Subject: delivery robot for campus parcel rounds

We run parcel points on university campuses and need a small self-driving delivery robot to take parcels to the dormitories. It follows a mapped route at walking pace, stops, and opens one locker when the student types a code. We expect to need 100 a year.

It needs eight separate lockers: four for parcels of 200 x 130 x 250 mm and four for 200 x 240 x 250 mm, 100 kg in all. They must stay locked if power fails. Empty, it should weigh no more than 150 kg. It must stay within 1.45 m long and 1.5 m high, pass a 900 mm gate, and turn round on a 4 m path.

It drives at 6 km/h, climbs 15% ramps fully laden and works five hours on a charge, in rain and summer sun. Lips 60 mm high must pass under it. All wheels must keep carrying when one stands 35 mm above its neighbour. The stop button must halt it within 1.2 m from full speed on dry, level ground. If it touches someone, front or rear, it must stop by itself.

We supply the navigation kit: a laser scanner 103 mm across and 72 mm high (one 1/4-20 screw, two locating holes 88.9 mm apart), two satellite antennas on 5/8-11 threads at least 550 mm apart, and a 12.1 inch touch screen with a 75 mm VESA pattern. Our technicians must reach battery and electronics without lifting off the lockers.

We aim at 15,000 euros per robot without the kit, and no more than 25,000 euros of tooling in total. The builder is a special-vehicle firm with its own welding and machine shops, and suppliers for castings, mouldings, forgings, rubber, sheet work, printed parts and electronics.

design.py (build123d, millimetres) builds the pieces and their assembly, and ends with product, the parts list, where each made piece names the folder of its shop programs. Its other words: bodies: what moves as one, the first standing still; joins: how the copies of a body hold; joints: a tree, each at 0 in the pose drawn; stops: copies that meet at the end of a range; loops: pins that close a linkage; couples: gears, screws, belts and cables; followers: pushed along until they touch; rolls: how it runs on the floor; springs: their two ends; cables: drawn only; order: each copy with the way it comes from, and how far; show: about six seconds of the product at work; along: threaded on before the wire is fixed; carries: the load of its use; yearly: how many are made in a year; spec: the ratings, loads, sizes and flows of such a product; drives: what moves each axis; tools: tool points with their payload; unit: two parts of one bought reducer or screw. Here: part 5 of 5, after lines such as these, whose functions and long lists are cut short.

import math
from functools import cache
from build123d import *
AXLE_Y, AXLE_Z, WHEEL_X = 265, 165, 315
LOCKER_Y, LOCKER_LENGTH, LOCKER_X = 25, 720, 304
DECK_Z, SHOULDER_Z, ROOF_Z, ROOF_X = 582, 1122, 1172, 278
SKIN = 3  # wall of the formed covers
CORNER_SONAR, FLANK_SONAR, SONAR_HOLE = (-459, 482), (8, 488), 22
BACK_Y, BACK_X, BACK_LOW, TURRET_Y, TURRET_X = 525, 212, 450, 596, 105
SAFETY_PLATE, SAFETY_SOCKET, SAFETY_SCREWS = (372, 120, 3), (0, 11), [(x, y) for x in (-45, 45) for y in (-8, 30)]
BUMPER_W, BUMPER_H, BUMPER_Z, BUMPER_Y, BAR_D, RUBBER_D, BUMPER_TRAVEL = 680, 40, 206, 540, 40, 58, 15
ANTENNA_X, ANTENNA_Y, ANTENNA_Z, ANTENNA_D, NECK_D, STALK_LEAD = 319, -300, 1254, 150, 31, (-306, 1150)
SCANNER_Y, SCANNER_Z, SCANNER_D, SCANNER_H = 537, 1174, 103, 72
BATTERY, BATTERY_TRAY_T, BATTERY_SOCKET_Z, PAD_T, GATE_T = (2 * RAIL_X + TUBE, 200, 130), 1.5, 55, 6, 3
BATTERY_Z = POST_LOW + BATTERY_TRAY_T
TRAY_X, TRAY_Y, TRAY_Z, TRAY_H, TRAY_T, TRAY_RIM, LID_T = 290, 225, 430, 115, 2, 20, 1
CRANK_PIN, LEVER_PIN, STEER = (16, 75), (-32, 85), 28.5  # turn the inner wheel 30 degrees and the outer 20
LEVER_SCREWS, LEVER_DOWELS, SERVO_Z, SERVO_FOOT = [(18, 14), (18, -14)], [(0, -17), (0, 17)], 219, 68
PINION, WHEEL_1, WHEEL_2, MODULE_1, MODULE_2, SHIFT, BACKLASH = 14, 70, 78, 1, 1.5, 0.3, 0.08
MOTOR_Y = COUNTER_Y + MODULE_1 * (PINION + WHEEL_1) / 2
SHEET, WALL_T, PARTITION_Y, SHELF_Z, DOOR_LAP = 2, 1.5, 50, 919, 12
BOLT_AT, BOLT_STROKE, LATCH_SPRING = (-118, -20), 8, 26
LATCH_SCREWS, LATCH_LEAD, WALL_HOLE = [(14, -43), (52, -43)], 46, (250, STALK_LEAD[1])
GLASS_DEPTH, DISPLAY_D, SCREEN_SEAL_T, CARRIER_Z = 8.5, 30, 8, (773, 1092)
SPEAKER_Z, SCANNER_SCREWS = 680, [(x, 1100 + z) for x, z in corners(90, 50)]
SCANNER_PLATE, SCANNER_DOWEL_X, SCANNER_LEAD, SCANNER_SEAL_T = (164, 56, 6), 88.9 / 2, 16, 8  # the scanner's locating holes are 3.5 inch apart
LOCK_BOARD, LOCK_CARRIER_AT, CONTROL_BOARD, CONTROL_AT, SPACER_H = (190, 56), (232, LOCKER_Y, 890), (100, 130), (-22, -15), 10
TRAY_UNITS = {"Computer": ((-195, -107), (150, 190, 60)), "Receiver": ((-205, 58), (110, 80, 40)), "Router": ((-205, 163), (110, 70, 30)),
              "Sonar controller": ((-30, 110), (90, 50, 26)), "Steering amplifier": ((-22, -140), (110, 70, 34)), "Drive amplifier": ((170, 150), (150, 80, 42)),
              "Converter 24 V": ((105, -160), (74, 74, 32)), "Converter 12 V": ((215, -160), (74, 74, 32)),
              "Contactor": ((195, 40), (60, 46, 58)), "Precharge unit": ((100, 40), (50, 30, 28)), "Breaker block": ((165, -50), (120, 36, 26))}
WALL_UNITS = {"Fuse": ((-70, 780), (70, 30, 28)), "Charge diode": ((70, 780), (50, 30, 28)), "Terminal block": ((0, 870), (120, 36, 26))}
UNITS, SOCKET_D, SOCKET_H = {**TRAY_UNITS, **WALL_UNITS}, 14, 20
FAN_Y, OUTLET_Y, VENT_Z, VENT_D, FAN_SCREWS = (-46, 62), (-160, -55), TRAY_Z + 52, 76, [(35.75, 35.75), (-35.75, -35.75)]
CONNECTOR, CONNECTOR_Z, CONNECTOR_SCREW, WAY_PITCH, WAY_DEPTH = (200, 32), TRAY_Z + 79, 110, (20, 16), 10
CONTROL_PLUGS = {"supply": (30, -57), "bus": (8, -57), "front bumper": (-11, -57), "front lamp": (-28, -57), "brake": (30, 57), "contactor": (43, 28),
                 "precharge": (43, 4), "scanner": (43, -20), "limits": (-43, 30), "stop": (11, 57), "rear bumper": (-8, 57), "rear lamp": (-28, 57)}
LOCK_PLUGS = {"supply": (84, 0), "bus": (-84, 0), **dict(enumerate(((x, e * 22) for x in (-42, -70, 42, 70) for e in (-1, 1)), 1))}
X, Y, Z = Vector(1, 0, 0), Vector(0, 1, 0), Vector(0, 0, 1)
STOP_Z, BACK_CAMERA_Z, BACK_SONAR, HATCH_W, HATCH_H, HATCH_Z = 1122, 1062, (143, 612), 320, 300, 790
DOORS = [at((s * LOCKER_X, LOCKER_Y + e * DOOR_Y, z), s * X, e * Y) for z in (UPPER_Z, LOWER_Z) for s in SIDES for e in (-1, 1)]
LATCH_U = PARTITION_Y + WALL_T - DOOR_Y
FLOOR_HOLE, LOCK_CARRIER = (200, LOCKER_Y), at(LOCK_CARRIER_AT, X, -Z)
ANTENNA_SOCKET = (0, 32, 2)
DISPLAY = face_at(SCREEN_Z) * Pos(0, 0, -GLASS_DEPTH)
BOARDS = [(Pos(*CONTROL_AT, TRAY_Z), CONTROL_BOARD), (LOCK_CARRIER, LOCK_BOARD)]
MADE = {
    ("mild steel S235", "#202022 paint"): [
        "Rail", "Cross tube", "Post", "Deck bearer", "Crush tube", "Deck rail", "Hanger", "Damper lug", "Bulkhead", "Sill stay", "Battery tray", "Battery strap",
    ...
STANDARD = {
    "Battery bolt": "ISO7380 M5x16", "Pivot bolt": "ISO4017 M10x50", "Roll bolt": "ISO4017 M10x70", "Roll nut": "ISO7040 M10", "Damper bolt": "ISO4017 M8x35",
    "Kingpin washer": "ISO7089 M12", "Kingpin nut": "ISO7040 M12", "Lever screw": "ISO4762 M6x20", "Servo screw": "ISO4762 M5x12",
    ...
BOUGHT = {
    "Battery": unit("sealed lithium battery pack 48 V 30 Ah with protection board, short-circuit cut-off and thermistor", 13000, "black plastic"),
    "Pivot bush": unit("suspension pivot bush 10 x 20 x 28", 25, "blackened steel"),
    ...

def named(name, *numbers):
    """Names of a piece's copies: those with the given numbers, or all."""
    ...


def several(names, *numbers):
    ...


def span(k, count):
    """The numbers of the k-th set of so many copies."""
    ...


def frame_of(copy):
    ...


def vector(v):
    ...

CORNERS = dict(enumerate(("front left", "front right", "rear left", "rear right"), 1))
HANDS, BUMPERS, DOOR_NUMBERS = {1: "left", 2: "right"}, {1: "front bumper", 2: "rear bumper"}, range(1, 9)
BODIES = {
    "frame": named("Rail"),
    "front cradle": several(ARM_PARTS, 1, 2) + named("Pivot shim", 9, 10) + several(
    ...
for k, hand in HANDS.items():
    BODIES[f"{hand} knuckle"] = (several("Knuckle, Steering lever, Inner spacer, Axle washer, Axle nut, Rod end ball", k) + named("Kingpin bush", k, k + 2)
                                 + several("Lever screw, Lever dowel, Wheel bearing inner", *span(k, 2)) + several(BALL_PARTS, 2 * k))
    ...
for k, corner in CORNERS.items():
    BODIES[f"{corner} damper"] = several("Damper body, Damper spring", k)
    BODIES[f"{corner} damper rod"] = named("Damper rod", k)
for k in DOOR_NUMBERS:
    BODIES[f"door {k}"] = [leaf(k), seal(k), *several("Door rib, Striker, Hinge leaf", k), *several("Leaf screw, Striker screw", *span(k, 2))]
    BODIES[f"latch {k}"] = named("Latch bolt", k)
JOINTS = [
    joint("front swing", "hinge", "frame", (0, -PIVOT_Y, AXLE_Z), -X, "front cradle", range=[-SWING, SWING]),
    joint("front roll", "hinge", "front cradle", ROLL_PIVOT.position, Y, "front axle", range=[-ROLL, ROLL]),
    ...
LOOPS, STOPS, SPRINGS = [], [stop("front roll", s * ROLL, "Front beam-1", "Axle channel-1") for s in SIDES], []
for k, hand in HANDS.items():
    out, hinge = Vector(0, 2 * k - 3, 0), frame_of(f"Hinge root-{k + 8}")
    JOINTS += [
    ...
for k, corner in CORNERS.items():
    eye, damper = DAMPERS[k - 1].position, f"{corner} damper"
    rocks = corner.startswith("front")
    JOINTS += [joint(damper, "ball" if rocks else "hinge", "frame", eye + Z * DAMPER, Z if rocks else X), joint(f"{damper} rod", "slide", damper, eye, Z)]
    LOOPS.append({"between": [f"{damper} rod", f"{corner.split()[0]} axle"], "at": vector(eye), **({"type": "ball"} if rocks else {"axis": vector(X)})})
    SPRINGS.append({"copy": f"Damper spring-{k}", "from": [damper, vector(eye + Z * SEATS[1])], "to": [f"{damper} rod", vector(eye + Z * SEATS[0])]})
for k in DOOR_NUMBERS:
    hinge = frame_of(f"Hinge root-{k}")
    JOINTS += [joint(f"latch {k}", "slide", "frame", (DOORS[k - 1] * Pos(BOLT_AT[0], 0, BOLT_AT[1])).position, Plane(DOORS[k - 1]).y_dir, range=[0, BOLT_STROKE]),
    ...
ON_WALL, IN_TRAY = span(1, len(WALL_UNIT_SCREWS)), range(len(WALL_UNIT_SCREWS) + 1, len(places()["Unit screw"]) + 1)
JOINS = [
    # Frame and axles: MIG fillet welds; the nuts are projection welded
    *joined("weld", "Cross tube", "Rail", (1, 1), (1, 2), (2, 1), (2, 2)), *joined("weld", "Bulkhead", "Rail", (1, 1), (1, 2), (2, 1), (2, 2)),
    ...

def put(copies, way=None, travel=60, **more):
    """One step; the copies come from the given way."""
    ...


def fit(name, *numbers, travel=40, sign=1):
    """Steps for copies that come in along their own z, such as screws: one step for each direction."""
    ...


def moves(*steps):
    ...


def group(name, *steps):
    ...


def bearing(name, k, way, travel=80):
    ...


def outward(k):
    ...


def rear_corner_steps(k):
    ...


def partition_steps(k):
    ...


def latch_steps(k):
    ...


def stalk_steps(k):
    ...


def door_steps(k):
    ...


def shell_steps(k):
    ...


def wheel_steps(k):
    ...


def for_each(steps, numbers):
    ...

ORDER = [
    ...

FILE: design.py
    *group("rear axle", put("Left case-1"), put("Shaft seal-1", X), put(named("Case dowel"), -X),
           group("gears",
                 group("differential", put(several("Differential cage, Side gear")), put("Ring gear-1", -X), fit("Ring screw"), bearing("Cage", 1, X), bearing("Cage", 2, -X)),
                 group("countershaft", put("Countershaft-1"), put("Gear key-1", frame_of("Countershaft-1").x_dir, 20), put("Counter gear-1", X),
                       put("Gear spacer-1", X), bearing("Counter", 1, X), bearing("Counter", 2, -X)),
                 put("@differential"), put("@countershaft", Y)),
           put("@gears", -X, 90), put("Right case-1", -X, 80), fit("Case screw", travel=70), put("Shaft seal-2", -X), fit("Breather"),
           group("motor", put(several("Motor stator, Motor rotor, Motor brake, Motor encoder")), put("Motor pinion-1", -X), fit("Pinion pin")),
           put("@motor", X), fit("Motor screw"), for_each(rear_corner_steps, HANDS)),
    *put("@rear axle", -Z, 200), *put(named("Pivot shim", *span(2, 4)), -Z), *fit("Pivot bolt", 3, 4, travel=60),
    *for_each(lambda k: put(several("Damper body, Damper rod, Damper spring", k) + named("Damper sleeve", k, k + 4), Y * (1 if k <= 2 else -1), 45), CORNERS),
    *for_each(lambda k: put(f"Damper bolt-{k}", path=moves(outward(k) * -50, Y * (-45 if k <= 2 else 45), Z * -260)), CORNERS), *fit("Damper bolt", 5, 6, 7, 8),
    # Battery and electrics
    *for_each(lambda k: group(f"runner {k}", put(f"Tray runner-{k}"), fit("Runner nut", *span(k, 2)))
              + put(f"@runner {k}", path=moves(Y * (90 - 60 * k), Z * 200)), HANDS), *fit("Runner screw"),
    *put("Mudguard-1", X, 130), *put("Mudguard-2", -X, 130), *fit("Mudguard screw"),
    *put("Battery pad-1", path=moves(Z * -40, X * 400)), *put("Battery-1", X, 520), *fit("Battery gate", travel=200), *fit("Battery bolt"),
    *group("tray", put("Electronics tray-1"), fit("Standoff", 1, 2, 3, 4, sign=-1), fit("Unit nut", *IN_TRAY), fit("Tray nut"), fit("Lid nut"),
           fit("Tray connector"), fit("Fan", sign=-1), fit("Fan screw"), fit("Vent cover"),
           put(several(", ".join([*TRAY_UNITS, "Control board"])), Z, 130), fit("Unit screw", *IN_TRAY), fit("Board screw", 1, 2, 3, 4), fit("Tray lid"), fit("Lid screw")),
    *put("@tray", X, 660), *fit("Tray screw"),
    # Lockers
    *group("carcass", put("Locker floor-1"), for_each(partition_steps, (1, 2)),
           group("lock carrier", put("Lock carrier-1"), fit("Standoff", 5, 6, 7, 8, sign=-1)), put("@lock carrier", Z, 400), put("Flap bar-1", X), put("Flap bar-2", -X),
           put(named("Lower divider"), Z), put("Shelf-1", -Y), put("Shelf-2", Y), put(named("Divider"), Z), put(named("Corner post", 1, 2), -Y), put(named("Corner post", 3, 4), Y),
           group("front wall", put("Front wall-1"), fit("Wall nut", *span(1, 4)), fit("Speaker nut")), put("@front wall", -Y),
           group("rear wall", put("Rear wall-1"), fit("Wall nut", *span(2, 4)), fit("Unit nut", *ON_WALL)), put("@rear wall", Y),
           group("hood", put("Hood-1"), [{"put": step["put"], "path": moves(Vector(step["from"]) * 12, Z * -620)} for step in fit("Hood nut")]),
           put("@hood", Z, 600)),
    *put("@carcass", Z), *for_each(lambda k: put(named("Deck bolt", k, k + 2), path=moves(Z * 110, outward(k) * -140))
                                   + put(named("Deck nut", k, k + 2), path=moves(Z * -30, outward(k) * -140)), HANDS),
    *put("Large grommet-1", path=moves(Z * 90, X * 200)), *fit("Lock board", travel=120), *fit("Board screw", 5, 6, 7, 8, travel=120),
    *for_each(latch_steps, DOOR_NUMBERS), *for_each(stalk_steps, HANDS), *fit("Antenna"), *for_each(door_steps, (9, 10)),
    # Head and rear cover
    *put("Speaker-1", -Y), *fit("Speaker screw"),
    *group("screen", put(several("Display, Display glass")), fit("Screen seal"), put("Screen carrier-1", -Plane(DISPLAY).z_dir), fit("Display screw")),
    *put("@screen", -Y), *group("bracket", put("Scanner bracket-1"), fit("Bracket nut"), fit("Small grommet", 5)), *put("@bracket", Y), *fit("Wall screw"),
    *put(several(", ".join(WALL_UNITS)), Y), *fit("Unit screw", *ON_WALL),
    *group("head", put("Head-1"), fit("Face camera", sign=-1), fit("Wedge camera", 1), fit("Sonar", 5, 6), fit("Red strip", 1), fit("Red strip", 2, sign=-1)),
    *put("@head", -Y, 220),
    *group("rear cover", put("Rear cover-1"), fit("Hatch block"), fit("Radio antenna"), fit("Wedge camera", 2), fit("Sonar", 7, 8), fit("Stop button", travel=50), fit("Ring nut", 3)),
    *put("@rear cover", Y, 220), *fit("Cover screw"),
    *group("scanner", put("Scanner plate-1"), fit("Scanner dowel"), put(several("Scanner housing, Scanner window"), Z), fit("Scanner screw"), fit("Scanner seal", sign=-1)),
    *fit("Scanner puck"), *put("@scanner", Z), *fit("Plate screw", travel=100),
    *group("hatch", put("Hatch-1"), fit("Hatch seal", sign=-1), fit("Charge socket", travel=50), fit("Main switch", travel=50), fit("Ring nut", 1, 2)),
    *put("@hatch", Y), *fit("Hatch screw"),
    # Red body, doors and wheels
    *group("nose", put("Nose-1"), put(named("Nose block"), Y), fit("Lip screw")), *put("@nose", -Y), *fit("Nose screw"),
    *for_each(shell_steps, HANDS), *for_each(door_steps, DOOR_NUMBERS), *for_each(wheel_steps, CORNERS),
]


# ---------------------------------------------------------------- wiring
def cable(d, *runs, finish="black rubber"):
    """Runs (body, corners), bent to 3.5 diameters; between two runs the cable hangs free."""
    points = []
    for body, path in runs:
        path = [Vector(p) for p in path]
        ways = [(b - a).normalized() for a, b in zip(path, path[1:])]
        points.append((body, path[0], ways[0]))
        for p, u, v in zip(path[1:], ways, ways[1:]):
            reach = max(3.5 * d * math.tan(math.radians(u.get_angle(v)) / 2), 2)
            points += [(body, p - u * reach, u), (body, p + v * reach, v)]
        points.append((body, path[-1], ways[-1]))
    return {"d": d, "finish": finish, "through": [[body, [round(c, 1) for c in p], vector(way)] for body, p, way in points]}


def lead(d, *path, **more):
    return cable(d, ("frame", path), **more)


def port(name, end, x, level):
    """From the socket at one end (-1 or 1) of a unit, away from its mounting face to a level."""
    frame = frame_of(f"{name}-1")
    y = end * (UNITS[name][1][1] + SOCKET_D) / 2
    return [frame.from_local_coords((x, y, z)) for z in (SOCKET_H, level - frame.origin.dot(frame.z_dir))]


def plug(name, level, board=0):
    frame = Plane(BOARDS[board][0])
    x, y = (CONTROL_PLUGS, LOCK_PLUGS)[board][name]
    return [frame.from_local_coords((x, y, z)) for z in (SPACER_H + 1.6, level - frame.origin.dot(frame.z_dir))]


def link(d, start, end, **more):
    return lead(d, *start, *end[::-1], **more)


def back_of(copy, depth, run, x=0, y=0):
    """The straight end of a lead that enters a piece from behind."""
    return [frame_of(copy).from_local_coords((x, y, -z)) for z in (depth + run, depth)]


def way(start, x, end, depth=WAY_DEPTH):
    """A connector's way at x in the tray's front (-1) or rear (1) wall, at the level to which a lead has risen."""
    return Vector(x, end * (TRAY_Y + depth), start[-1].Z)


def inside(d, start, x, end, **more):
    return lead(d, *start, way(start, x, end, -WAY_DEPTH - 10 - 5 * d), way(start, x, end, -WAY_DEPTH), **more)


def routed(d, start, x, end, *path, **more):
    """Two leads: one in the tray to a connector, and one from there along the path."""
    return [inside(d, start, x, end, **more), lead(d, way(start, x, end), *path, **more)]


def onward(d, start, x, y, end, **more):
    """Through a connector to the riser at y, then up or down to the end."""
    end = [Vector(p) for p in end]
    return routed(d, start, x, math.copysign(1, y), (x, y, start[-1].Z), (x, y, end[0].Z), *end, **more)


def feed(d, start, x, y):
    """From its fuse in the distribution block, behind the hatch, to a unit in the tray."""
    socket = port("Terminal block", -1, -x * 0.6, y)
    return routed(d, start, x, 1, (x, y, HIGH), (x, y, 620), *socket[::-1], **RED)


def hatch_lead(d, start, copy, x, swing, **more):
    """Hangs in a loop, so that the hatch can be lifted off and held aside."""
    end = back_of(copy, 38, 3.5 * d + 2, x)
    return lead(d, *start, (swing, end[0].Y, 700), (swing, end[0].Y, 600), (end[0].X, end[0].Y, 600), *end, **more)


def antenna_lead(s):
    (y, z), u, socket = STALK_LEAD, s * WALL_HOLE[0], Vector(s * ANTENNA_X, ANTENNA_Y, ANTENNA_Z) + ANTENNA_SOCKET
    return routed(3, port("Receiver", -1, 20 * s, HIGH), 90 * s, -1, (90 * s, -352, HIGH), (u, -352, 760), (u, -352, z), (u, y, z),
                  (s * 336, y, z), (s * 336, socket.Y, socket.Z - 62), socket - Z * 36, socket, finish="#d8d8d8 rubber")


def sonar_lead(k, x, level, *path):
    start, end = port("Sonar controller", -1 if k <= 6 else 1, 0.4 * x, level), back_of(f"Sonar-{k}", 20, 13)
    return routed(3, start, x, -1 if k <= 6 else 1, *[(u, v, end[0].Z if z is None else z) for u, v, z in path], *end)


def lock_lead(d, start, x, end):
    """Back over the tray's lid, and up through the floor to the lock board."""
    u, v = FLOOR_HOLE[0] + end[1].X - 278, FLOOR_HOLE[1]
    return routed(d, start, x, 1, (x, 275, LOW), (x, 228, 562), (x, 170, 562), (u, v, 562), (u, v, 650), (end[1].X, v, 750), *end[::-1])


def latch_lead(k):
    """The leads of the right doors cross above or below the board's carrier."""
    end, bend = [(DOORS[k - 1] * Pos(LATCH_U - u, LATCH_LEAD, BOLT_AT[1])).position for u in (0, PARTITION_Y + WALL_T - abs(LOCK_PLUGS[k][1]))]
    if end.X > 0:
        return lead(4, *plug(k, end.X, 1), bend, end)
    z = LOCK_CARRIER_AT[2] + (130 if k <= 4 else -130)
    return lead(4, *plug(k, 272, 1), (272, bend.Y, z), (150, bend.Y, z), (-200, bend.Y, bend.Z), bend, end)


def motor_lead(d, y, start, x):
    """A loop behind the axle takes up the suspension's travel."""
    foot, z = Vector(118, AXLE_Y + MOTOR_Y + y, AXLE_Z + 50), 400 + y
    return [inside(d, start, x, 1, **ORANGE), cable(d, ("rear axle", [foot, foot + (0, 0, 70 - y), foot + (0, 36, 70 - y)]),
                                                    ("frame", [(x, 400, z), (x, 310, z), (x, 310, LOW), way(start, x, 1)]), **ORANGE)]


def servo_lead(d, z, s):
    """A loop ahead of the axle takes up its swing and its rocking."""
    start, x = port("Steering amplifier", 1, s * 20, LOW), s * 10
    return [inside(d, start, x, -1, **ORANGE), cable(d, ("front axle", [(0, -32 - AXLE_Y, z), (0, -345, z), (s * 50, -345, z)]),
                                                     ("frame", [(s * 60, -320, 450), (x, -320, 450), (x, -320, LOW), way(start, x, -1)]), **ORANGE)]


def from_battery(y, reach, back, x):
    """Round the pack's end, with room for its plug, to a lane between the rear posts."""
    end, z = BATTERY[0] / 2 + 12, BATTERY_Z + BATTERY_SOCKET_Z
    return [(end, y, z), (end + reach, y, z), (end + reach, back, z), (x, back, z), (x, 290, z)]


RED, ORANGE = {"finish": "red rubber"}, {"finish": "orange rubber"}
LOW, HIGH, PACK_Z = CONNECTOR_Z - WAY_PITCH[1] / 2, CONNECTOR_Z + WAY_PITCH[1] / 2, BATTERY_Z + BATTERY_SOCKET_Z
# Rails
#   48 V, 45 A peak, 6 mm2: battery, 50 A fuse, main switch, distribution block; all fuses lie behind the hatch
#   From the block, each pair of cores behind its own fuse: drive amplifier (30 A, 4 mm2) and steering amplifier (10 A, 1 mm2), each through one pole
#   of the contactor, which closes only after the precharge unit has filled their capacitors; both converters (7.5 A, 1 mm2)
#   Charging, 15 A: socket, blocking diode, 20 A fuse in the block; the socket's pins are dead unless a charger feeds them
#   24 V, limited to 10 A, 1 mm2: converter, for the computer (3.8 A) and the control board (2.1 A with contactor coil, brake, lamps and safety scanner)
#   12 V, 15 A, 2.5 mm2: converter to breaker block, with a way for the lock board (3 A; one latch at a time, 2 A for 0.3 s), the screen and the router
#   with the scanner (2 A each), and the receiver, the sonar controller and each fan (1 A each); the thinnest of these cores, 0.25 mm2, bears 3 A
# Loads and inputs
#   Drive motor 750 W (18 A, 30 A peak): drive amplifier, 4 x 2.5 mm2; its encoder and Hall sensors: the same, screened lead; its brake: control board
#   Steering servo 100 W (3 A, 9 A peak): steering amplifier, 4 x 0.75 mm2; its absolute encoder: the same, screened lead
#   Stop button and the socket's interlock: they carry the current of the contactor's coil and of the brake themselves, in series with the watchdog relay;
#   the controller reads the loop on both sides of that relay and the contactor's mirror contact, and does not start if one has stuck
#   Bumper switches: the drive amplifier's forward and reverse limit inputs, by way of the control board; each stops travel toward its own end only,
#   so the robot can back off
#   Safety scanner: its two outputs cross the control board on plain tracks to the drive amplifier's safe speed inputs, in the same lead as the limits
#   Latches and their state switches: lock board, 4 x 0.25 mm2 each; lamps: control board; fans: breaker block
#   Screen, speaker and cameras: computer; scanner and cellular antenna: router; sonars: their controller; satellite antennas: receiver;
#   CAN joins computer, boards, amplifiers, sonars and battery
# Plugs on the leads and the ties that hold them to tray and frame are not drawn
CABLES = [
    # Battery, hatch and distribution
    lead(7, *from_battery(40, 76, 165, 108), (108, 434, PACK_Z), (108, 434, 640), *port("Fuse", -1, -24, 434)[::-1], **RED),
    lead(7, *from_battery(60, 64, 150, -14), (-14, 434, PACK_Z), *port("Terminal block", -1, 14, 434)[::-1]),
    *routed(4, port("Computer", 1, 60, LOW), -50, 1, (-50, 330, LOW), (-50, 330, PACK_Z), *from_battery(84, 50, 138, -50)[::-1]),
    hatch_lead(7, port("Fuse", 1, -24, 452), "Main switch-1", -5, 128, **RED),
    hatch_lead(7, port("Terminal block", 1, 0, 470), "Main switch-1", 5, 0, **RED),
    hatch_lead(8, port("Charge diode", -1, 12, 440), "Charge socket-1", 4, -134),
    link(8, port("Charge diode", 1, 12, 442), port("Terminal block", 1, 45, 442)),
    lead(3, *back_of("Charge socket-1", 38, 14, -6)[::-1], (-59, 477, 960), (6, 477, 1040), (6, 477, STOP_Z), (6, TURRET_Y - 38, STOP_Z)),
    *feed(9, port("Contactor", -1, 10, HIGH), 70, 446), *feed(6, port("Contactor", -1, -4, HIGH), 50, 436),
    *feed(6, port("Converter 12 V", 1, 0, HIGH), 30, 436), *feed(6, port("Converter 24 V", 1, 0, HIGH), 10, 436),
    # In the tray
    link(9, port("Contactor", 1, 18, 528), port("Drive amplifier", 1, 60, 528), **RED),
    link(6, port("Contactor", 1, -15, 534), port("Steering amplifier", 1, 44, 534), **RED),
    *[link(4, port("Precharge unit", end, 10, 496), port("Contactor", end, -23, 496), **RED) for end in (-1, 1)],
    link(6, port("Converter 24 V", -1, -22, 534), port("Computer", -1, 66, 534)),
    link(5, port("Converter 24 V", 1, -22, 490), plug("supply", 490)),
    link(7, port("Converter 12 V", 1, 24, 490), port("Breaker block", -1, 10, 490), **RED),
    link(4, port("Breaker block", 1, -50, 527), port("Receiver", -1, 42, 527)),
    link(5, port("Breaker block", 1, -38, 539), port("Router", -1, 44, 539)),
    link(4, port("Breaker block", 1, -26, 509), port("Sonar controller", 1, 20, 509)),
    *[link(3, port("Breaker block", 1, x, VENT_Z), back_of(f"Fan-{k}", 25, 18)[::-1]) for k, x in ((1, 30), (2, 52))],
    link(4, port("Computer", 1, 68, 509), plug("bus", 509)),
    link(4, port("Computer", 1, 36, 527), port("Steering amplifier", 1, -44, 527)),
    link(4, port("Steering amplifier", 1, 32, 482), port("Drive amplifier", -1, -50, 482)),
    link(5, port("Computer", 1, -58, 490), port("Router", -1, -44, 490)),
    link(5, port("Receiver", 1, -20, 485), port("Router", 1, -20, 485)),
    link(4, port("Computer", 1, 8, 490), port("Sonar controller", 1, -34, 490)),
    link(4, plug("contactor", 509), port("Contactor", -1, -15, 509)),
    link(3, plug("precharge", 475), port("Precharge unit", -1, -10, 475)),
    link(4, plug("limits", 490), port("Drive amplifier", -1, -64, 490)),
    # Axles, bumpers, lamps and stop button
    *motor_lead(9, -10, port("Drive amplifier", -1, -20, LOW), 90), *motor_lead(6, 2, port("Drive amplifier", -1, -36, LOW), 70),
    *motor_lead(4, 11, plug("brake", LOW), 50),
    *servo_lead(6, SERVO_Z + 148, 1), *servo_lead(5, SERVO_Z + 162, -1),
    *onward(4, plug("front bumper", LOW), -30, -430, back_of("Bumper switch-1", 28, 16)), *onward(4, plug("rear bumper", LOW), 30, 440, back_of("Bumper switch-2", 28, 16)),
    *onward(5, plug("scanner", LOW), 50, -440, back_of("Safety scanner-1", 12, 30, *SAFETY_SOCKET)),
    *onward(4, plug("front lamp", LOW), -50, -450, back_of("Front lamp-1", 8, 42)), *onward(4, plug("rear lamp", LOW), -30, 450, back_of("Rear lamp-1", 8, 42)),
    *onward(4, plug("stop", LOW), 10, 484, back_of("Stop button-1", 38, 30)),
    # Lockers
    *lock_lead(5, port("Breaker block", 1, -14, LOW), -10, plug("supply", 272, 1)), *lock_lead(4, port("Computer", 1, -40, LOW), -90, plug("bus", 284, 1)),
    *[latch_lead(k) for k in DOOR_NUMBERS],
    # Head, roof and rear cover
    *onward(7, port("Computer", -1, 54, LOW), 70, -385, back_of("Display-1", DISPLAY_D + 10, 40, 90, -90)),
    *onward(4, port("Breaker block", -1, -40, HIGH), 70, -365, back_of("Display-1", DISPLAY_D + 10, 40, 104, -90)),
    *onward(4, port("Computer", -1, -25, HIGH), -70, -365, back_of("Face camera-1", SKIN + 14, 20)),
    *onward(4, port("Computer", -1, 20, HIGH), 30, -395, back_of("Face camera-2", SKIN + 14, 30)),
    *onward(4, port("Computer", -1, 0, HIGH), -30, -410, back_of("Wedge camera-1", 14, 30)),
    *routed(4, port("Computer", -1, -50, LOW), -70, -1, (-70, -355, LOW), (-85, -355, 560), (-85, -355, SPEAKER_Z), (-44, -355, SPEAKER_Z)),
    *onward(4, port("Computer", 1, 20, HIGH), -30, 460, back_of("Wedge camera-2", 14, 40)),
    *routed(6, port("Router", -1, 20, LOW), -70, 1, (-70, 425, LOW), (-40, 425, 620), (-40, 425, 980), (SCANNER_LEAD, SCANNER_Y, 1090), (SCANNER_LEAD, SCANNER_Y, SCANNER_Z)),
    *routed(3, port("Router", -1, 0, HIGH), -70, 1, (-70, 405, HIGH), (-150, 440, 680), *[frame_of("Radio antenna-1").from_local_coords((0, v, 2.5)) for v in (-110, -55)]),
    *antenna_lead(1), *antenna_lead(-1),
    # Sonars
    *[one for k, s in ((1, 1), (3, -1)) for one in sonar_lead(k, 50 * s, HIGH, (50 * s, -330, HIGH), (200 * s, -390, None))],
    *[one for k, s in ((2, 1), (4, -1)) for one in sonar_lead(k, 90 * s, LOW, (90 * s, -310, LOW), (240 * s, -310, LOW),
                                                                  (306 * s, -270, 525), (306 * s, -200, 525), (306 * s, -40, 532), (302 * s, FLANK_SONAR[0], 532))],
    *[one for k, s in ((5, 1), (6, -1)) for one in sonar_lead(k, 10 * s, HIGH, (10 * s, -430, HIGH), (100 * s, -430, None))],
    *sonar_lead(7, 90, HIGH, (90, 410, HIGH), (150, 440, None)), *sonar_lead(8, -50, HIGH, (-50, 410, HIGH), (-156, 425, None)),
]

product = {
    "name": "Campus parcel robot",
    "yearly": 100,
    "pieces": {**{name: {"folder": name.lower().replace(" ", "_"), "material": material, "finish": finish}
                  for (material, finish), names in MADE.items() for name in names},
               **{name: {"bought": size} for name, size in STANDARD.items()}, **BOUGHT},
    "bodies": BODIES,
    "joins": JOINS,
    "joints": JOINTS,
    "stops": STOPS,
    "loops": LOOPS,
    "springs": SPRINGS,
    "followers": [{"joint": f"{bumper} switch", "between": [f"Switch plunger-{k}", f"Bumper bar-{k}"], "toward": -1} for k, bumper in BUMPERS.items()],
    "couples": [
        # Straight running; in a bend the differential lets the rear wheels differ
        {"follows": "differential", "drive": "rear left wheel", "ratio": 1, "between": ["Differential cage-1", "Side gear-1"], "unit": True},
        {"follows": "rear right wheel", "drive": "differential", "ratio": 1, "between": ["Side gear-2", "Differential cage-1"], "unit": True},
        {"follows": "countershaft", "drive": "differential", "ratio": -WHEEL_2 / PINION, "between": ["Countershaft-1", "Ring gear-1"]},
        {"follows": "rotor", "drive": "countershaft", "ratio": -WHEEL_1 / PINION, "between": ["Motor pinion-1", "Counter gear-1"]},
    ],
    "drives": [
        {"joint": "rear left wheel", "by": ["Motor stator-1", "Motor rotor-1"], "rated": 60, "peak": 100, "speed": 576, "brake": True},
        # 0.32 N m x 100 x 0.88
        {"joint": "steer", "by": ["Servo case-1", "Servo shaft-1"], "rated": 28, "peak": 44, "speed": 45},
        *[{"joint": f"latch {k}", "by": [f"Latch case-{k}", f"Latch bolt-{k}"], "rated": 15, "peak": 25, "speed": 100} for k in DOOR_NUMBERS],
    ],
    "rolls": {"along": [0, -1, 0], "wheels": [[f"{corner} wheel", f"Tyre-{k}"] for k, corner in CORNERS.items()], "driven_by": "rear left wheel"},
    "tools": [{"on": "Locker floor-1", "at": [0, LOCKER_Y, DECK_Z + SHEET], "payload_kg": 100}],
    "carries": [{"on": ["Locker floor-1"], "newtons": 700}, {"on": named("Shelf"), "newtons": 300}],
    "cables": CABLES,
    "order": ORDER,
    "show": [
        {"move": {"rear left wheel": 300}, "seconds": 1.5},
        {"move": {"steer": STEER}, "seconds": 0.7},
        {"move": {"steer": -STEER}, "seconds": 1},
        {"move": {"steer": 0, "latch 3": BOLT_STROKE, "latch 8": BOLT_STROKE}, "seconds": 0.6},
        {"move": {"door 3": 95, "door 8": 95}, "seconds": 1.2},
        {"move": {"door 3": 0, "door 8": 0}, "seconds": 1},
        {"move": {"latch 3": 0, "latch 8": 0}, "seconds": 0.3},
    ],
    # The mass is an estimate
    "spec": {"size": [2 * ANTENNA_X + ANTENNA_D, 2 * (BUMPER_Y + BAR_D + RUBBER_D), 1320], "grams": 122000, "volts": 48, "watts": 232, "run_hours": 5},
}
